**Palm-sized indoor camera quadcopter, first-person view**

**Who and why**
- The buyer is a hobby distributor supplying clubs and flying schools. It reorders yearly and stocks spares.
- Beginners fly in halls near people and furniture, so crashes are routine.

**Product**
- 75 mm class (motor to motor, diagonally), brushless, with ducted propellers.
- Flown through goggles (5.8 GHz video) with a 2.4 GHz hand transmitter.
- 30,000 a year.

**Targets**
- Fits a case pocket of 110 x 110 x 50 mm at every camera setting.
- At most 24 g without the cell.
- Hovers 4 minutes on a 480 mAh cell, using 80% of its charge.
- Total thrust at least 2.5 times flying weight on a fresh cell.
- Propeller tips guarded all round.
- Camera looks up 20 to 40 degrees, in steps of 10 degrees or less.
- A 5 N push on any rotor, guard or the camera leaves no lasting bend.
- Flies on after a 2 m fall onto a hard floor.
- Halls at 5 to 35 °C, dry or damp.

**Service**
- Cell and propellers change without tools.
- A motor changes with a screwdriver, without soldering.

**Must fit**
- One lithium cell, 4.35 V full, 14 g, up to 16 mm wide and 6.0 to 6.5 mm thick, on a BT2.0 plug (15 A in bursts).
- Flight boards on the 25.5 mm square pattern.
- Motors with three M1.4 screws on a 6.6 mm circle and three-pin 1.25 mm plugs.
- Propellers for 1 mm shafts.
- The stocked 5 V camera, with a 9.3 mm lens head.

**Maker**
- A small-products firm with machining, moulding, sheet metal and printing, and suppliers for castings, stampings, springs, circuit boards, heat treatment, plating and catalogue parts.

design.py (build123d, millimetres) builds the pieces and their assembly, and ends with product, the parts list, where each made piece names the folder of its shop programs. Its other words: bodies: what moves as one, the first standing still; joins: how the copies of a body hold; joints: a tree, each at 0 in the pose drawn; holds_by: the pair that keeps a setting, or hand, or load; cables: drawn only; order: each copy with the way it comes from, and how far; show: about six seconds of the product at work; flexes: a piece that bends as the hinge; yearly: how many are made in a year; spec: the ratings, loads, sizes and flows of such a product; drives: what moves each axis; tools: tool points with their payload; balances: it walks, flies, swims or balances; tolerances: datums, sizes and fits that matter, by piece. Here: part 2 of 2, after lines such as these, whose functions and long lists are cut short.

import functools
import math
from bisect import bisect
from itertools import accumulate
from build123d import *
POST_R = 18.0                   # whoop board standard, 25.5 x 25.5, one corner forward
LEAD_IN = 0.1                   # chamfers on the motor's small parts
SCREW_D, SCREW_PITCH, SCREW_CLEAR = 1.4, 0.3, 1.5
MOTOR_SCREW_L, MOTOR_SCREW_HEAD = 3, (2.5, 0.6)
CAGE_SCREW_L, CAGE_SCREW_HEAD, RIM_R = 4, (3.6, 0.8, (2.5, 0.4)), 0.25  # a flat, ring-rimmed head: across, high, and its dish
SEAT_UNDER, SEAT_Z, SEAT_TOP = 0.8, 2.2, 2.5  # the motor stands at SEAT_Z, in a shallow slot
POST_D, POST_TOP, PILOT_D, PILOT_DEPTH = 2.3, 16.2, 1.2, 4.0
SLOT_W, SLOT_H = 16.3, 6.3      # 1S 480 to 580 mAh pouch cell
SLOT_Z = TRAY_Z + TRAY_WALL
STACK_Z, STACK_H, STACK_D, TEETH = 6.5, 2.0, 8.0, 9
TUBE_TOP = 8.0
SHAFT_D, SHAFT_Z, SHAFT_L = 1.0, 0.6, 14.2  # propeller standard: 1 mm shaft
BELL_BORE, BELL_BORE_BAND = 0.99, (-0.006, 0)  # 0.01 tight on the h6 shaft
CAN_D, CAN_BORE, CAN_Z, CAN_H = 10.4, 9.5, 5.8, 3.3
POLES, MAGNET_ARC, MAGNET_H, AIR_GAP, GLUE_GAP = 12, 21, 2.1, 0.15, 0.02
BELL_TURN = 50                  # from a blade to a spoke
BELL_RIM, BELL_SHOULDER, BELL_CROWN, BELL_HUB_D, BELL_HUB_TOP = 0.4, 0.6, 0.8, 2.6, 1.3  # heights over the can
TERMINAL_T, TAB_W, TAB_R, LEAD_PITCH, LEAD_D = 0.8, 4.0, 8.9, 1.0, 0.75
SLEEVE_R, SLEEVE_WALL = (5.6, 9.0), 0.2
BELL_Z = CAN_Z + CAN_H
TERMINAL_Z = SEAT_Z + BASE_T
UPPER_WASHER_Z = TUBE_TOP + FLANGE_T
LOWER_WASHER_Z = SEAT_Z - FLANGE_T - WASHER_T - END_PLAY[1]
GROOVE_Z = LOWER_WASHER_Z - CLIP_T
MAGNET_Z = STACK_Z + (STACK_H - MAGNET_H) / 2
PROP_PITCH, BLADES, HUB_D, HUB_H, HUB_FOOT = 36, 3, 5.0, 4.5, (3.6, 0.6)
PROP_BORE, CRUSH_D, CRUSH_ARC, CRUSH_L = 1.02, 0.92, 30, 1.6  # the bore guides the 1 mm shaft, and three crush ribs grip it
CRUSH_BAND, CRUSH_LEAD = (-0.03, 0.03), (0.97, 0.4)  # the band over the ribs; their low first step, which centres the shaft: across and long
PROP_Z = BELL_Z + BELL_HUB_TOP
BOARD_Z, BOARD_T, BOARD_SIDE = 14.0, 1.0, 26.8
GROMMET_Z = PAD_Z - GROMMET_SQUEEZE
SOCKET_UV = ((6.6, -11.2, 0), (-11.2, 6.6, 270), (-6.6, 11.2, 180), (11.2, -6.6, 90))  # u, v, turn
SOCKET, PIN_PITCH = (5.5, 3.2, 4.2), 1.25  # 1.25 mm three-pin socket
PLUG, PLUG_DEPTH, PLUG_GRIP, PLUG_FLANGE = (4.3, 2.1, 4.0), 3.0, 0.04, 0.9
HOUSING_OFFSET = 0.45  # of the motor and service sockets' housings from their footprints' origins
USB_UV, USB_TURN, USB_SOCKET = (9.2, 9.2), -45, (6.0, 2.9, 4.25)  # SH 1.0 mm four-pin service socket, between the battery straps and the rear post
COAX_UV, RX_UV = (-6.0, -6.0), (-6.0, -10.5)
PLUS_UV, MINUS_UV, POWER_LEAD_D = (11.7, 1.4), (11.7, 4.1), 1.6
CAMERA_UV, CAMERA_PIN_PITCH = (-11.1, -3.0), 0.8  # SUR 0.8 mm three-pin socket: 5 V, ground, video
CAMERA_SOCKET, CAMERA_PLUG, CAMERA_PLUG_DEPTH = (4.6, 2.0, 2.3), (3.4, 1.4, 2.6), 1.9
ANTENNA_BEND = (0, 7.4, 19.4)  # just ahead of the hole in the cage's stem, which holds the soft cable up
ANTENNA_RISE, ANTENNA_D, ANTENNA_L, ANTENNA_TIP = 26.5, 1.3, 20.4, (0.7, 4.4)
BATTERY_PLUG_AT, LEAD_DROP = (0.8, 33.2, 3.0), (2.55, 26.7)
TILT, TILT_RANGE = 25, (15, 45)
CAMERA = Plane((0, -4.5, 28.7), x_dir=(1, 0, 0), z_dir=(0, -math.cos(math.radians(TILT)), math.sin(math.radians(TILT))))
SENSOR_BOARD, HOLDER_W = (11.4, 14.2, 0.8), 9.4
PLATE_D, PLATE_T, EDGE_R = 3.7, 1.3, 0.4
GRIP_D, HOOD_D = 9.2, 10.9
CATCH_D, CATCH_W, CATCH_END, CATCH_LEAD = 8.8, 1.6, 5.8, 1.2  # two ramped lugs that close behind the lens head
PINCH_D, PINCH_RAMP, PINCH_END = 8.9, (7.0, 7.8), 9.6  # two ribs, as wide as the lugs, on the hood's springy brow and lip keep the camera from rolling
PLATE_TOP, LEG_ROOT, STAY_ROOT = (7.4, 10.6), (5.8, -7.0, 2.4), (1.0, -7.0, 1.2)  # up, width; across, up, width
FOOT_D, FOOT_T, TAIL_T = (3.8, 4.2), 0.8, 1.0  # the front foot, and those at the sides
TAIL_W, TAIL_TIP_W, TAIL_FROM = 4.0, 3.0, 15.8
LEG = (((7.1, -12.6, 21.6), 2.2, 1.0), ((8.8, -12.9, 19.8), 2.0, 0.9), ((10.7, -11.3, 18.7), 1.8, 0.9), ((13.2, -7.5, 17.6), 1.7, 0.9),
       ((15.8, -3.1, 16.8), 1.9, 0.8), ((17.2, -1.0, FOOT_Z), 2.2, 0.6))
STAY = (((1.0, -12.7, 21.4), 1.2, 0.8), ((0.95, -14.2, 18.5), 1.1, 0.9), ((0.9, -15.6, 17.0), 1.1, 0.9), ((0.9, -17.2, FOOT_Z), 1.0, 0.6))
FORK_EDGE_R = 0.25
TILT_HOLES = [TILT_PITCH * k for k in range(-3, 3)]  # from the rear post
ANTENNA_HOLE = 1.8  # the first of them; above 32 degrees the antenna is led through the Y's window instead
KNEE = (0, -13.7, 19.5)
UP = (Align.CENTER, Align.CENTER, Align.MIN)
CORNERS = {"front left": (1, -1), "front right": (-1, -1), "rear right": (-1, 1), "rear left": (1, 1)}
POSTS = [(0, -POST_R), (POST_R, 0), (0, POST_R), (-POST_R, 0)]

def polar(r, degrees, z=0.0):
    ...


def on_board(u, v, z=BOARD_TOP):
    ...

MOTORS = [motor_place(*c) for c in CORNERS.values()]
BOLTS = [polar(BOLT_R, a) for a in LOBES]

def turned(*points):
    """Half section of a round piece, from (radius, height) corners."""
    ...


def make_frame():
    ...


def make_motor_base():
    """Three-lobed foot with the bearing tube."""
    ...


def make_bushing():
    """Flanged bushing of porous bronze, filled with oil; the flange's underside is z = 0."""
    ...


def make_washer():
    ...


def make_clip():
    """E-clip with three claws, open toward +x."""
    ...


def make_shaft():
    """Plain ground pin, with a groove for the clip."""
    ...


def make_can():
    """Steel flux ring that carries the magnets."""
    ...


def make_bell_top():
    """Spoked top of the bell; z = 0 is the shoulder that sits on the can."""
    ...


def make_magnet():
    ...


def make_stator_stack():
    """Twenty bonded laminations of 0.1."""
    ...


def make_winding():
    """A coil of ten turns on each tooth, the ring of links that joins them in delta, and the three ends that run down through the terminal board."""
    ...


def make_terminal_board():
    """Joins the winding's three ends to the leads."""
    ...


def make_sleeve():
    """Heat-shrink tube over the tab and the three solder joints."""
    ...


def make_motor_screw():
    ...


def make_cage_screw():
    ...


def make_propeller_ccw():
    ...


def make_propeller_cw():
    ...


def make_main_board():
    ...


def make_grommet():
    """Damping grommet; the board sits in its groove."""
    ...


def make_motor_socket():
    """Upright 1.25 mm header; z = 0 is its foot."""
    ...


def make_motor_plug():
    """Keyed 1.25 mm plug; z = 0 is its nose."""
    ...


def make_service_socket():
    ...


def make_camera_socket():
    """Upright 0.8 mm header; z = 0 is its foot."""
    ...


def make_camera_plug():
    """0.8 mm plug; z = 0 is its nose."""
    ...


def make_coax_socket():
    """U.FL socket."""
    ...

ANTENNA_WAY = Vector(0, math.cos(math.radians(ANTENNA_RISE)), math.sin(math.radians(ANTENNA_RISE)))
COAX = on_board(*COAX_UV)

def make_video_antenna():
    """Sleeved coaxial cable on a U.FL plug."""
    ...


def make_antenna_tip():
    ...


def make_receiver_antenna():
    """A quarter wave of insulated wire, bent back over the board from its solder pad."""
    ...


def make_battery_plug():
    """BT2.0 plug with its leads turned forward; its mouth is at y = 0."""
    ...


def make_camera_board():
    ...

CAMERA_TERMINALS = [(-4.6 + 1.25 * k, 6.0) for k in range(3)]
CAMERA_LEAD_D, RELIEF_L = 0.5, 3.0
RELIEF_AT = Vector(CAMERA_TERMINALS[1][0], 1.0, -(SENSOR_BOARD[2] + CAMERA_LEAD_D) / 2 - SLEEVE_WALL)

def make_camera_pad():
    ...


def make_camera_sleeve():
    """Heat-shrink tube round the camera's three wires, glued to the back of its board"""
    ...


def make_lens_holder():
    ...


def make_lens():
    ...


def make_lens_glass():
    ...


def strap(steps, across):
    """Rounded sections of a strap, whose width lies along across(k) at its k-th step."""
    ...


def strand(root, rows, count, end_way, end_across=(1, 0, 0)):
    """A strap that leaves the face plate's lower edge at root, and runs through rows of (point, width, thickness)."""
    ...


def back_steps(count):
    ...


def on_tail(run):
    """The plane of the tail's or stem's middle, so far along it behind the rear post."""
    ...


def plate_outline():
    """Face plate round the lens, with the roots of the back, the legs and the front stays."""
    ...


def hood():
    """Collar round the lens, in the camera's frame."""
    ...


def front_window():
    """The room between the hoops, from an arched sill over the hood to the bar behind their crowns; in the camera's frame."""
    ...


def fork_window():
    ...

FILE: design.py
@functools.cache
def make_cage():
    with BuildPart() as cage:
        # Face plate, back and windows
        extrude(CAMERA.offset(PLATE_D) * plate_outline(), PLATE_T, dir=CAMERA.z_dir)
        fillet(cage.edges().filter_by(GeomType.LINE, reverse=True), EDGE_R)
        loft(strap(back_steps(32), lambda k: Vector(1, 0, 0)))
        add(fork_window(), mode=Mode.SUBTRACT)
        fillet(cage.edges(Select.NEW), FORK_EDGE_R)
        add(CAMERA * front_window(), mode=Mode.SUBTRACT)
        # Hood, bore, the ribs that pinch the lens head, and the lugs behind it
        with Locations(CAMERA):
            add(hood())
        with BuildPart(mode=Mode.PRIVATE) as bore:
            revolve(turned((0, PLATE_D), (GRIP_D / 2 + LEAD_IN, PLATE_D), (GRIP_D / 2, PLATE_D + 2 * LEAD_IN), (GRIP_D / 2, 14), (0, 14)))
            with BuildPart(mode=Mode.SUBTRACT):
                revolve(turned((GRIP_D / 2, PINCH_RAMP[0]), (PINCH_D / 2, PINCH_RAMP[1]), (PINCH_D / 2, PINCH_END), (HOOD_D / 2, PINCH_END), (HOOD_D / 2, PINCH_RAMP[0])))
                Box(CATCH_W, HOOD_D, 2 * PINCH_END, align=UP, mode=Mode.INTERSECT)
        with BuildPart(mode=Mode.PRIVATE) as lugs:
            revolve(turned((GRIP_D / 2 + LEAD_IN, PLATE_D + LEAD_IN), (CATCH_D / 2, PLATE_D + CATCH_LEAD), (CATCH_D / 2, CATCH_END), (GRIP_D / 2 + LEAD_IN, CATCH_END)))
            Box(HOOD_D, CATCH_W, 2 * CATCH_END, align=UP, mode=Mode.INTERSECT)
        with Locations(CAMERA):
            add(bore.part, mode=Mode.SUBTRACT)
            add(lugs.part)
        # Legs, front stays and feet
        with BuildPart():
            loft(strand(LEG_ROOT, LEG, 18, (0.6, 0.8, 0), (0.8, -0.6, 0)))
            loft(strand(STAY_ROOT, STAY, 9, (0, -1, 0)))
            mirror(about=Plane.YZ)
        with BuildSketch(Plane.XY.offset(POST_TOP)):
            with Locations(POSTS[0]):
                Circle(FOOT_D[0] / 2)
            with Locations(POSTS[1], POSTS[3]):
                Circle(FOOT_D[1] / 2)
        extrude(amount=FOOT_T)
        with Locations(*[(x, y, POST_TOP) for x, y in (POSTS[0], POSTS[1], POSTS[3])]):
            Cylinder(SCREW_CLEAR / 2, 2 * FOOT_T, align=UP, mode=Mode.SUBTRACT)
        # The tail, and the tilt holes
        with BuildPart() as tail:
            with BuildSketch(Plane.XY.offset(POST_TOP)):
                with BuildLine():
                    tip = POST_R + TILT_HOLES[-1]
                    Spline((TAIL_W / 2, TAIL_FROM), (TAIL_W / 2, POST_R), (TAIL_TIP_W / 2, tip), tangents=((0, 1), (0, 1)))
                    mirror(about=Plane.YZ)
                    ThreePointArc((TAIL_TIP_W / 2, tip), (0, tip + TAIL_TIP_W / 2), (-TAIL_TIP_W / 2, tip))
                    Line((-TAIL_W / 2, TAIL_FROM), (TAIL_W / 2, TAIL_FROM))
                make_face()
            extrude(amount=TAIL_T, dir=(0, 0, 1))
            fillet(tail.edges().filter_by(GeomType.LINE, reverse=True), EDGE_R * TAIL_T / PLATE_T)
        for run in TILT_HOLES:
            with Locations(on_tail(run)):
                Cylinder((ANTENNA_HOLE if run == TILT_HOLES[0] else SCREW_CLEAR) / 2, 2 * TAIL_T, mode=Mode.SUBTRACT)
    return cage.part


# ---------------------------------------------------------------- assembly
BLADE_AT = (28, 33, 90, 93)
ROTORS = [Location(m.position, a) for m, a in zip(MOTORS, BLADE_AT)]
FLIP = Rot(180, 0, 0)
SOCKETS = [Location(on_board(u, v, BOARD_Z), 45 + turn) * FLIP * Pos(0, HOUSING_OFFSET) for u, v, turn in SOCKET_UV]
CAMERA_JACK = Location(on_board(*CAMERA_UV), 135)
CAMERA_PLUG_AT = CAMERA_JACK * Pos(0, 0, CAMERA_SOCKET[2] - CAMERA_PLUG_DEPTH)
lift = lambda z: Pos(0, 0, z)

if __name__ == "__main__":
    base, bushing, washer, clip, shaft = make_motor_base(), make_bushing(), make_washer(), make_clip(), make_shaft()
    can, bell_top, magnet, stack, winding = make_can(), make_bell_top(), make_magnet(), make_stator_stack(), make_winding()
    terminal, sleeve, motor_screw, cage_screw = make_terminal_board(), make_sleeve(), make_motor_screw(), make_cage_screw()
    grommet, socket, plug, pad = make_grommet(), make_motor_socket(), make_motor_plug(), make_camera_pad()
    ccw, cw = make_propeller_ccw(), make_propeller_cw()
    assembly = Compound(children=[
        Location() * make_frame(),  # Frame-1
        *[m * lift(SEAT_Z) * base for m in MOTORS],  # Motor base
        *[m * p * bushing for m in MOTORS for p in (lift(TUBE_TOP), lift(SEAT_Z) * FLIP)],  # Bushing
        *[m * lift(TERMINAL_Z) * terminal for m in MOTORS],  # Terminal board
        *[m * lift(TERMINAL_Z) * sleeve for m in MOTORS],  # Lead sleeve
        *[m * lift(STACK_Z) * stack for m in MOTORS],  # Stator stack
        *[m * lift(STACK_Z) * winding for m in MOTORS],  # Stator winding
        *[m * Pos(b.X, b.Y, SEAT_UNDER) * FLIP * motor_screw for m in MOTORS for b in BOLTS],  # Motor screw
        *[r * lift(SHAFT_Z) * shaft for r in ROTORS],  # Shaft
        *[r * lift(BELL_Z) * Rot(0, 0, BELL_TURN) * bell_top for r in ROTORS],  # Bell top
        *[r * lift(CAN_Z) * can for r in ROTORS],  # Rotor can
        *[r * lift(MAGNET_Z) * Rot(0, 0, BELL_TURN + 360 / POLES * k) * magnet for r in ROTORS for k in range(POLES)],  # Rotor magnet
        *[r * lift(z) * washer for r in ROTORS for z in (UPPER_WASHER_Z, LOWER_WASHER_Z)],  # Thrust washer
        *[r * lift(GROOVE_Z) * clip for r in ROTORS],  # Shaft clip
        *[r * lift(PROP_Z) * ccw for r in ROTORS[0::2]],  # Propeller CCW
        *[r * lift(PROP_Z) * cw for r in ROTORS[1::2]],  # Propeller CW
        lift(BOARD_Z) * make_main_board(),  # Main board-1
        *[Pos(x, y, GROMMET_Z) * grommet for x, y in POSTS[1:]],  # Grommet
        *[s * socket for s in SOCKETS],  # Motor socket
        *[s * lift(SOCKET[2] - PLUG_DEPTH) * plug for s in SOCKETS],  # Motor plug
        Location(on_board(*USB_UV, BOARD_Z), 45 + USB_TURN) * FLIP * Pos(0, HOUSING_OFFSET) * make_service_socket(),  # Service socket-1
        CAMERA_JACK * make_camera_socket(),  # Camera socket-1
        CAMERA_PLUG_AT * make_camera_plug(),  # Camera plug-1
        Location(COAX, 45) * make_coax_socket(),  # Antenna socket-1
        Pos(COAX) * make_video_antenna(),  # Video antenna-1
        Plane(Vector(ANTENNA_BEND) + ANTENNA_WAY * ANTENNA_L, z_dir=ANTENNA_WAY).location * make_antenna_tip(),  # Antenna tip-1
        Pos(on_board(*RX_UV)) * make_receiver_antenna(),  # Receiver antenna-1
        Pos(*BATTERY_PLUG_AT) * make_battery_plug(),  # Battery plug-1
        Location() * make_cage(),  # Camera cage-1
        CAMERA.location * make_camera_board(),  # Camera board-1
        *[CAMERA.location * Pos(u, v, SENSOR_BOARD[2] / 2) * pad for u, v in CAMERA_TERMINALS],  # Camera pad
        CAMERA.location * Pos(RELIEF_AT) * make_camera_sleeve(),  # Camera sleeve-1
        CAMERA.location * make_lens_holder(),  # Lens holder-1
        CAMERA.location * make_lens(),  # Lens barrel-1
        CAMERA.location * make_lens_glass(),  # Lens glass-1
        *[Pos(x, y, POST_TOP + t) * cage_screw for (x, y), t in zip(POSTS, (FOOT_T, FOOT_T, TAIL_T, FOOT_T))],  # Cage screw
    ])


def copies(name, *numbers):
    return [f"{name}-{n}" for n in numbers]


def magnets(n):
    return copies("Rotor magnet", *range(POLES * (n - 1) + 1, POLES * n + 1))


def motor_leads(k):
    """Three wires side by side, from the motor's tab, under the duct and up into the plug."""
    (sx, sy), place = list(CORNERS.values())[k], MOTORS[k]
    at = lambda *p: tuple((place * Pos(*p)).position)
    along = tuple(Vector(at(1, 0, 0)) - place.position)
    z = TERMINAL_Z + TERMINAL_T + LEAD_D / 2
    pins = sorted(((SOCKETS[k] * Pos(w * PIN_PITCH, 0, SOCKET[2] - PLUG_DEPTH + PLUG[2] - 0.3)).position for w in (-1, 0, 1)), key=lambda p: abs(p.X))
    return [{"d": LEAD_D, "finish": "black rubber", "through": [
        ["frame", at(SLEEVE_R[0] + 0.6, sx * sy * w * LEAD_PITCH, z), along],
        ["frame", at(12, sx * sy * w * LEAD_PITCH, z), along],
        ["frame", (sx * (15.6 + w * 0.8), sy * (7.6 - w * 0.7), z + 0.4), (-sx * 0.65, -sy * 0.75, 0.05)],
        ["frame", tuple(pins[w + 1]), (0, 0, 1)]]} for w in (-1, 0, 1)]


def battery_lead(pad, side, finish):
    """From the board, one behind the other down beside the track of the cage's tail, between the rear ducts and under their brace, into the plug's cap."""
    x, y, z = BATTERY_PLUG_AT
    return {"d": POWER_LEAD_D, "finish": finish, "through": [
        ["frame", tuple(on_board(*pad)), (0, 0.1, 1)],
        ["frame", (4.2 + 0.7 * side, 18.3, 21.3 - 0.7 * side), (-0.2, 1, 0)],
        ["frame", ((TAIL_W + POWER_LEAD_D) / 2 + 0.1, LEAD_DROP[1] - side * POWER_LEAD_D / 2, POST_TOP + TAIL_T), (-0.15, 0.2, -1)],
        ["frame", (LEAD_DROP[0], LEAD_DROP[1] + 0.8 - side * POWER_LEAD_D / 2, BOARD_Z), (0, 0.3, -1)],
        ["frame", (x + side, y + 2.0, z + 2.9), (0, 1, -0.1)],
        ["frame", (x + side, y + 7.5, z + 2.8), (0, 1, 0)]]}


def camera_lead(k, finish):
    """From the back of the camera's board, through the sleeve, and in a slack bow down to the plug"""
    u, v = CAMERA_TERMINALS[k]
    in_sleeve = lambda way: tuple(CAMERA.from_local_coords(RELIEF_AT + Vector((k - 1) * (CAMERA_LEAD_D + 0.05), way * RELIEF_L / 2, 0)))
    pin = (CAMERA_PLUG_AT * Pos((1 - k) * CAMERA_PIN_PITCH, 0, CAMERA_PLUG[2] - 0.3)).position
    return {"d": CAMERA_LEAD_D, "finish": finish, "through": [
        ["camera", tuple(CAMERA.from_local_coords((u, v, -SENSOR_BOARD[2] / 2))), tuple(-CAMERA.z_dir - CAMERA.y_dir)],
        *[["camera", in_sleeve(way), tuple(-CAMERA.y_dir)] for way in (1, -1)],
        ["frame", (pin.X + 0.6, -3.6 - 0.6 * k, 21.0), (-0.5, -0.7, -0.5)],
        ["frame", tuple(pin), (0, -0.2, -1)]]}


def motor_steps(n):
    """One motor, built aside: bell, stator, then the two together."""
    put = lambda names, way, travel: {"put": names, "from": way, "travel": travel}
    above, below = [0, 0, 1], [0, 0, -1]
    bell = {"group": f"bell {n}", "steps": [
        {"put": [f"Bell top-{n}"]}, put([f"Shaft-{n}"], above, 16), put([f"Rotor can-{n}"], below, 14), put(magnets(n), below, 12),
        put([f"Thrust washer-{2 * n - 1}"], below, 12)]}
    return [bell, {"group": f"motor {n}", "steps": [
        {"put": [f"Motor base-{n}"]}, put([f"Bushing-{2 * n - 1}"], above, 5), put([f"Bushing-{2 * n}"], below, 5),
        put([f"Terminal board-{n}"], above, 9), put([f"Stator stack-{n}", f"Stator winding-{n}"], above, 6),
        put([f"Lead sleeve-{n}"], tuple((MOTORS[n - 1] * Pos(1, 0, 0)).position - MOTORS[n - 1].position), 5),
        put([f"@bell {n}"], above, 12), put([f"Thrust washer-{2 * n}"], below, 4),
        put([f"Shaft clip-{n}"], tuple(polar(1, BLADE_AT[n - 1] + 180)), 8)]},
        put([f"@motor {n}"], above, 20)]


FOUR = (1, 2, 3, 4)
PROPELLERS = ["Propeller CCW-1", "Propeller CW-1", "Propeller CCW-2", "Propeller CW-2"]
SENSE = (1, -1, 1, -1)
CAMERA_PARTS = ["Camera board-1", *copies("Camera pad", 1, 2, 3), "Lens holder-1", "Lens barrel-1", "Lens glass-1"]
MOTOR_KIT = "frameless brushless motor 0802, 9N12P, 25000 rpm/V, 4.35 V, 3.5 A lasting and 6 A peak"
FPV_CAMERA = "FPV camera 1/3 inch CMOS 1200 TVL, 2.1 mm lens, 5 V 0.5 W"
VIDEO_ANTENNA = "5.8 GHz sleeved antenna on a U.FL plug"
spin = lambda turns: {f"{name} rotor": 360 * turns * s for name, s in zip(CORNERS, SENSE)}
thread = lambda length, pitch: [{"male": True, "d": SCREW_D, "pitch": pitch, "from": [0, 0, 0], "to": [0, 0, -length]}]

product = {
    "name": "75 mm brushless whoop FPV quadcopter",
    "yearly": 30000,
    "pieces": {
        "Frame": {"folder": "frame", "material": "PP", "finish": "#6b6966 plastic"},
        "Camera cage": {"folder": "camera_cage", "material": "TPU", "finish": "#454443 plastic"},  # a hard grade, about 72 Shore D
        "Propeller CCW": {"folder": "propeller_ccw", "material": "PA6", "finish": "clear"},
        "Propeller CW": {"folder": "propeller_cw", "material": "PA6", "finish": "clear"},
        "Motor base": {"folder": "motor_base", "material": "aluminium 6061-T6", "finish": "#1c1c1e anodised aluminium"},
        "Shaft": {"folder": "shaft", "material": "stainless steel 420", "finish": "stainless steel"},
        "Bell top": {"folder": "bell_top", "material": "aluminium 7075-T6", "finish": "#e8793a anodised aluminium"},
        "Rotor can": {"folder": "rotor_can", "material": "free-cutting steel 11SMnPb30", "finish": "nickel"},
        "Terminal board": {"folder": "terminal_board", "material": "FR4", "finish": "#1c1e14 plastic"},
        "Main board": {"folder": "main_board", "material": "FR4", "finish": "#151612 plastic"},
        "Grommet": {"folder": "grommet", "material": "silicone", "finish": "black rubber"},
        "Stator stack": {"bought": MOTOR_KIT, "material": "electrical steel", "finish": "#3d4a2c paint", "grams": 0.33},
        "Stator winding": {"bought": MOTOR_KIT, "material": "copper", "finish": "copper", "grams": 0.27},
        "Rotor magnet": {"bought": "arc magnet N52SH of the frameless motor's rotor, 1.7 x 2.1 x 0.6", "material": "NdFeB", "finish": "nickel", "grams": 0.015},
        "Bushing": {"bought": "oil-filled sintered bronze flanged bush 1 x 2 x 1.8, bore 1.01 as fitted", "material": "sintered bronze", "finish": "brass", "grams": 0.036},
        "Thrust washer": {"bought": "hardened steel shim washer 1.05 x 2 x 0.3", "material": "steel", "finish": "stainless steel", "grams": 0.005},
        "Shaft clip": {"bought": "E-clip JIS B 2805, size 0.8", "material": "spring steel", "finish": "blackened steel", "grams": 0.003},
        "Lead sleeve": {"bought": "heat-shrink tube 4 mm", "material": "rubber", "finish": "black rubber", "grams": 0.01},
        "Motor screw": {"bought": "cross-recess pan head screw M1.4x3 with a locking patch", "material": "steel", "finish": "blackened steel", "grams": 0.055, "threads": thread(MOTOR_SCREW_L, SCREW_PITCH)},
        "Cage screw": {"bought": "cross-recess tapping screw M1.4x4 with a wide, dished head", "material": "steel", "finish": "blackened steel", "grams": 0.075, "threads": thread(CAGE_SCREW_L, -0.45)},
        "Motor socket": {"bought": "1.25 mm 3-pin connector", "material": "PA6", "finish": "#efe9da plastic", "grams": 0.09},
        "Motor plug": {"bought": "1.25 mm 3-pin crimp plug", "material": "PA6", "finish": "white plastic", "grams": 0.05},
        "Service socket": {"bought": "SH 1.0 mm 4-pin USB service socket", "material": "PA6", "finish": "#efe9da plastic", "grams": 0.09},
        "Camera socket": {"bought": "SUR 0.8 mm 3-pin connector", "material": "PA6", "finish": "#efe9da plastic", "grams": 0.03},
        "Camera plug": {"bought": "SUR 0.8 mm 3-pin plug", "material": "PA6", "finish": "white plastic", "grams": 0.02},
        "Camera sleeve": {"bought": "heat-shrink tube 2 mm", "material": "rubber", "finish": "black rubber", "grams": 0.005},
        "Antenna socket": {"bought": "U.FL coaxial socket", "material": "brass", "finish": "gold", "grams": 0.02},
        "Video antenna": {"bought": VIDEO_ANTENNA, "material": "coaxial cable", "finish": "black plastic", "grams": 0.2},
        "Antenna tip": {"bought": VIDEO_ANTENNA, "material": "coaxial cable", "finish": "#d9d9d9 plastic", "grams": 0.01},
        "Receiver antenna": {"bought": "2.4 GHz wire antenna, 30 AWG", "material": "copper", "finish": "#d23a4a plastic", "grams": 0.03},
        "Battery plug": {"bought": "BT2.0 battery plug, 4.35 V, 15 A in bursts", "material": "PA6", "finish": "#e4e4e6 plastic", "grams": 0.45},
        "Camera board": {"bought": FPV_CAMERA, "material": "FR4", "finish": "#17180f plastic", "grams": 0.42},
        "Camera pad": {"bought": FPV_CAMERA, "material": "copper", "finish": "gold"},
        "Lens holder": {"bought": FPV_CAMERA, "material": "ABS", "finish": "black plastic", "grams": 0.18},
        "Lens barrel": {"bought": FPV_CAMERA, "material": "ABS", "finish": "#222222 plastic", "grams": 0.75},
        "Lens glass": {"bought": FPV_CAMERA, "material": "glass", "finish": "#33363c gloss paint", "grams": 0.1},
    },
    "bodies": {
        "frame": ["Frame-1"],
        # The thrust washers are loose on the shaft; they are counted with the rotor
        **{f"{name} rotor": [f"Shaft-{n}", f"Bell top-{n}", f"Rotor can-{n}", f"Shaft clip-{n}", *magnets(n), *copies("Thrust washer", 2 * n - 1, 2 * n), PROPELLERS[n - 1]]
           for n, name in zip(FOUR, CORNERS)},
        "camera": [*CAMERA_PARTS, "Camera sleeve-1"],
    },
    "joins": [
        *[join for n in FOUR for join in (
            [f"Bushing-{2 * n - 1}", f"Motor base-{n}", "press"], [f"Bushing-{2 * n}", f"Motor base-{n}", "press"],
            [f"Stator stack-{n}", f"Motor base-{n}", "glue"], [f"Terminal board-{n}", f"Motor base-{n}", "glue"],
            [f"Stator winding-{n}", f"Terminal board-{n}", "solder"],
            [f"Lead sleeve-{n}", f"Terminal board-{n}", "crimp"],  # shrunk on by heat
            [f"Shaft-{n}", f"Bell top-{n}", "press"],  # with retaining compound, to a depth stop that sets the end play; the bell is then balanced with putty
            [PROPELLERS[n - 1], f"Shaft-{n}", "press"],  # on and off by hand, with 15 to 50 N
            [f"Rotor can-{n}", f"Bell top-{n}", "press"],  # and bonded by the magnets' glue
            [f"Shaft clip-{n}", f"Shaft-{n}", "snap"],
            *[[m, f"Rotor can-{n}", "glue"] for m in magnets(n)], [f"Motor socket-{n}", "Main board-1", "solder"])],
        *[[name, "Main board-1", "solder"] for name in ("Service socket-1", "Camera socket-1", "Antenna socket-1", "Receiver antenna-1")],
        # Plugs hold by their own detents and sprung contacts, and come out by hand
        *[[f"Motor plug-{n}", f"Motor socket-{n}", "press"] for n in FOUR], ["Camera plug-1", "Camera socket-1", "press"], ["Video antenna-1", "Antenna socket-1", "press"],
        ["Lens barrel-1", "Camera cage-1", "press"],  # and snapped past the cage's lugs
        ["Lens barrel-1", "Lens holder-1", "glue"],  # screwed in to focus, then locked with glue
        ["Lens holder-1", "Camera board-1", "glue"], ["Lens glass-1", "Lens barrel-1", "glue"], ["Camera sleeve-1", "Camera board-1", "glue"],
        *[[pad, "Camera board-1", "solder"] for pad in copies("Camera pad", 1, 2, 3)],  # lands of the board's own copper
    ],
    "joints": [
        *[{"name": f"{name} rotor", "type": "hinge", "on": "frame", "moves": f"{name} rotor", "at": [m.position.X, m.position.Y, STACK_Z], "axis": [0, 0, 1]}
          for name, m in zip(CORNERS, MOTORS)],
        # The whole cage bends when its tail is screwed down by another hole, in six steps
        {"name": "camera tilt", "type": "hinge", "on": "frame", "moves": "camera", "at": KNEE, "axis": [-1, 0, 0], "range": [a - TILT for a in TILT_RANGE],
         "flexes": "Camera cage-1", "holds_by": ["Cage screw-3", "Camera cage-1"]},
    ],
    # 0.38 mN m/A: the motor's 3.5 A lasting and 6 A peak; each speed controller's ramp keeps its motor within the peak.
    "drives": [{"joint": f"{name} rotor", "by": [f"Stator stack-{n}", magnets(n)[0]], "rated": 0.0013, "peak": 0.0023, "speed": 222000}
               for n, name in zip(FOUR, CORNERS)],
    "tools": [{"on": "Frame-1", "at": [0, 0, SLOT_Z + SLOT_H / 2], "payload_kg": 0.014}],  # the cell, which is sold apart
    "balances": True,
    # Rails, all on the main board. Pulling the battery plug is the only switch; the receiver's failsafe stops the motors.
    # As is usual on such craft the motors have no fuse, and the plug is keyed.
    #   cell     3.0 to 4.35 V, about 5 A in hover: battery plug, two 22 AWG leads, two 1 milliohm shunts side by side. The copper bears four motors
    #            at their peak, 24 A; the controller reads the shunts, and trims the common throttle to keep the sum within the plug's 15 A
    #   5 V      3 A step-up converter on the cell, which limits a short; about 0.6 A drawn: camera, video amplifier, the two regulators.
    #            While the converter is stopped, the cell feeds this rail through a 0.75 A resettable fuse and a Schottky diode
    #   3.3 V    1 A regulator: flight controller, log memory, overlay, receiver, video transmitter. The inertial sensor has a regulator of its own
    # Each motor: its own 12 A three-phase bridge on the cell, three leads and the keyed 1.25 mm plug that is the standard of such motors
    # (1 A a contact by its catalogue, near the hover current, and more only in bursts). On the terminal board each lead meets one end of the winding;
    # the rotor's place is read from the back-EMF.
    # Camera: 5 V, ground and video on three wires and a plug to the overlay chip. The inertial sensor is on the board's SPI bus, without a cable.
    "cables": [
        *[lead for k in range(4) for lead in motor_leads(k)],
        battery_lead(PLUS_UV, 1, "#3f86e0 rubber"), battery_lead(MINUS_UV, -1, "#dedee0 rubber"),
        *[camera_lead(k, finish) for k, finish in enumerate(("#a58f1e rubber", "black rubber", "#8a1c1c rubber"))],
    ],
    "order": [
        {"put": ["Frame-1"]},
        *[step for n in FOUR for step in motor_steps(n)],
        {"put": copies("Motor screw", *range(1, 13)), "from": [0, 0, -1], "travel": 6},
        {"group": "board", "steps": [
            {"put": ["Main board-1"]},
            {"put": [*copies("Motor socket", *FOUR), "Service socket-1"], "from": [0, 0, -1], "travel": 6},
            {"put": ["Camera socket-1", "Antenna socket-1", "Receiver antenna-1"], "from": [0, 0, 1], "travel": 6},
            {"put": copies("Grommet", 1, 2, 3), "from": [0, 0, 1], "travel": 6}]},
        {"put": ["@board"], "from": [0, 0, 1], "travel": 12},
        {"put": copies("Motor plug", *FOUR), "from": [0, 0, -1], "travel": 14},
        {"put": ["Battery plug-1"], "from": [0, 1, 0], "travel": 25},  # it comes in on its leads, which are soldered to the board first
        {"put": ["Camera plug-1"], "from": [0, 0, 1], "travel": 6},  # on the camera's leads, with the cage held beside
        {"group": "wired camera", "steps": [{"put": CAMERA_PARTS}, {"put": ["Camera sleeve-1"], "from": tuple(-CAMERA.z_dir), "travel": 4}]},
        {"group": "camera", "steps": [
            {"put": ["Camera cage-1"]},
            {"put": ["@wired camera"], "path": [tuple(CAMERA.z_dir * -7.2), [0, 0, -30]]}]},
        {"put": ["Video antenna-1", "Antenna tip-1"], "from": [0, 0, 1], "travel": 6},
        {"put": ["@camera"], "path": [tuple(ANTENNA_WAY * 28), [0, 0, 20]]},  # its stem is threaded down the antenna
        {"put": copies("Cage screw", 1, 2, 4), "from": [0, 0, 1], "travel": 30},
        {"put": ["Cage screw-3"], "path": [[0, 0, CAGE_SCREW_L + 0.2], [-6, 0, 0], [0, 0, 25]]},  # the soft antenna is bent aside for the driver
        {"put": PROPELLERS, "from": [0, 0, 1], "travel": 10},
    ],
    "show": [
        {"move": {"camera tilt": 20}, "seconds": 0.8},
        {"move": {"camera tilt": 0}, "seconds": 0.6},
        {"move": spin(2), "seconds": 1.4},
        {"move": spin(14), "seconds": 3.2, "steady": True},
    ],
    "tolerances": {
        "Bell top": {"features": [{"at": [BELL_BORE / 2, 0, BELL_HUB_TOP / 2], "size": BELL_BORE_BAND}]},
        **{f"Propeller {hand}": {"features": [{"at": [0, 0, HUB_H - CRUSH_L / 2], "d": CRUSH_D, "size": CRUSH_BAND}]} for hand in ("CCW", "CW")},
    },
    "spec": {"grams": 20.9, "size": [99.1, 99.1, None], "volts": 4.35},
}
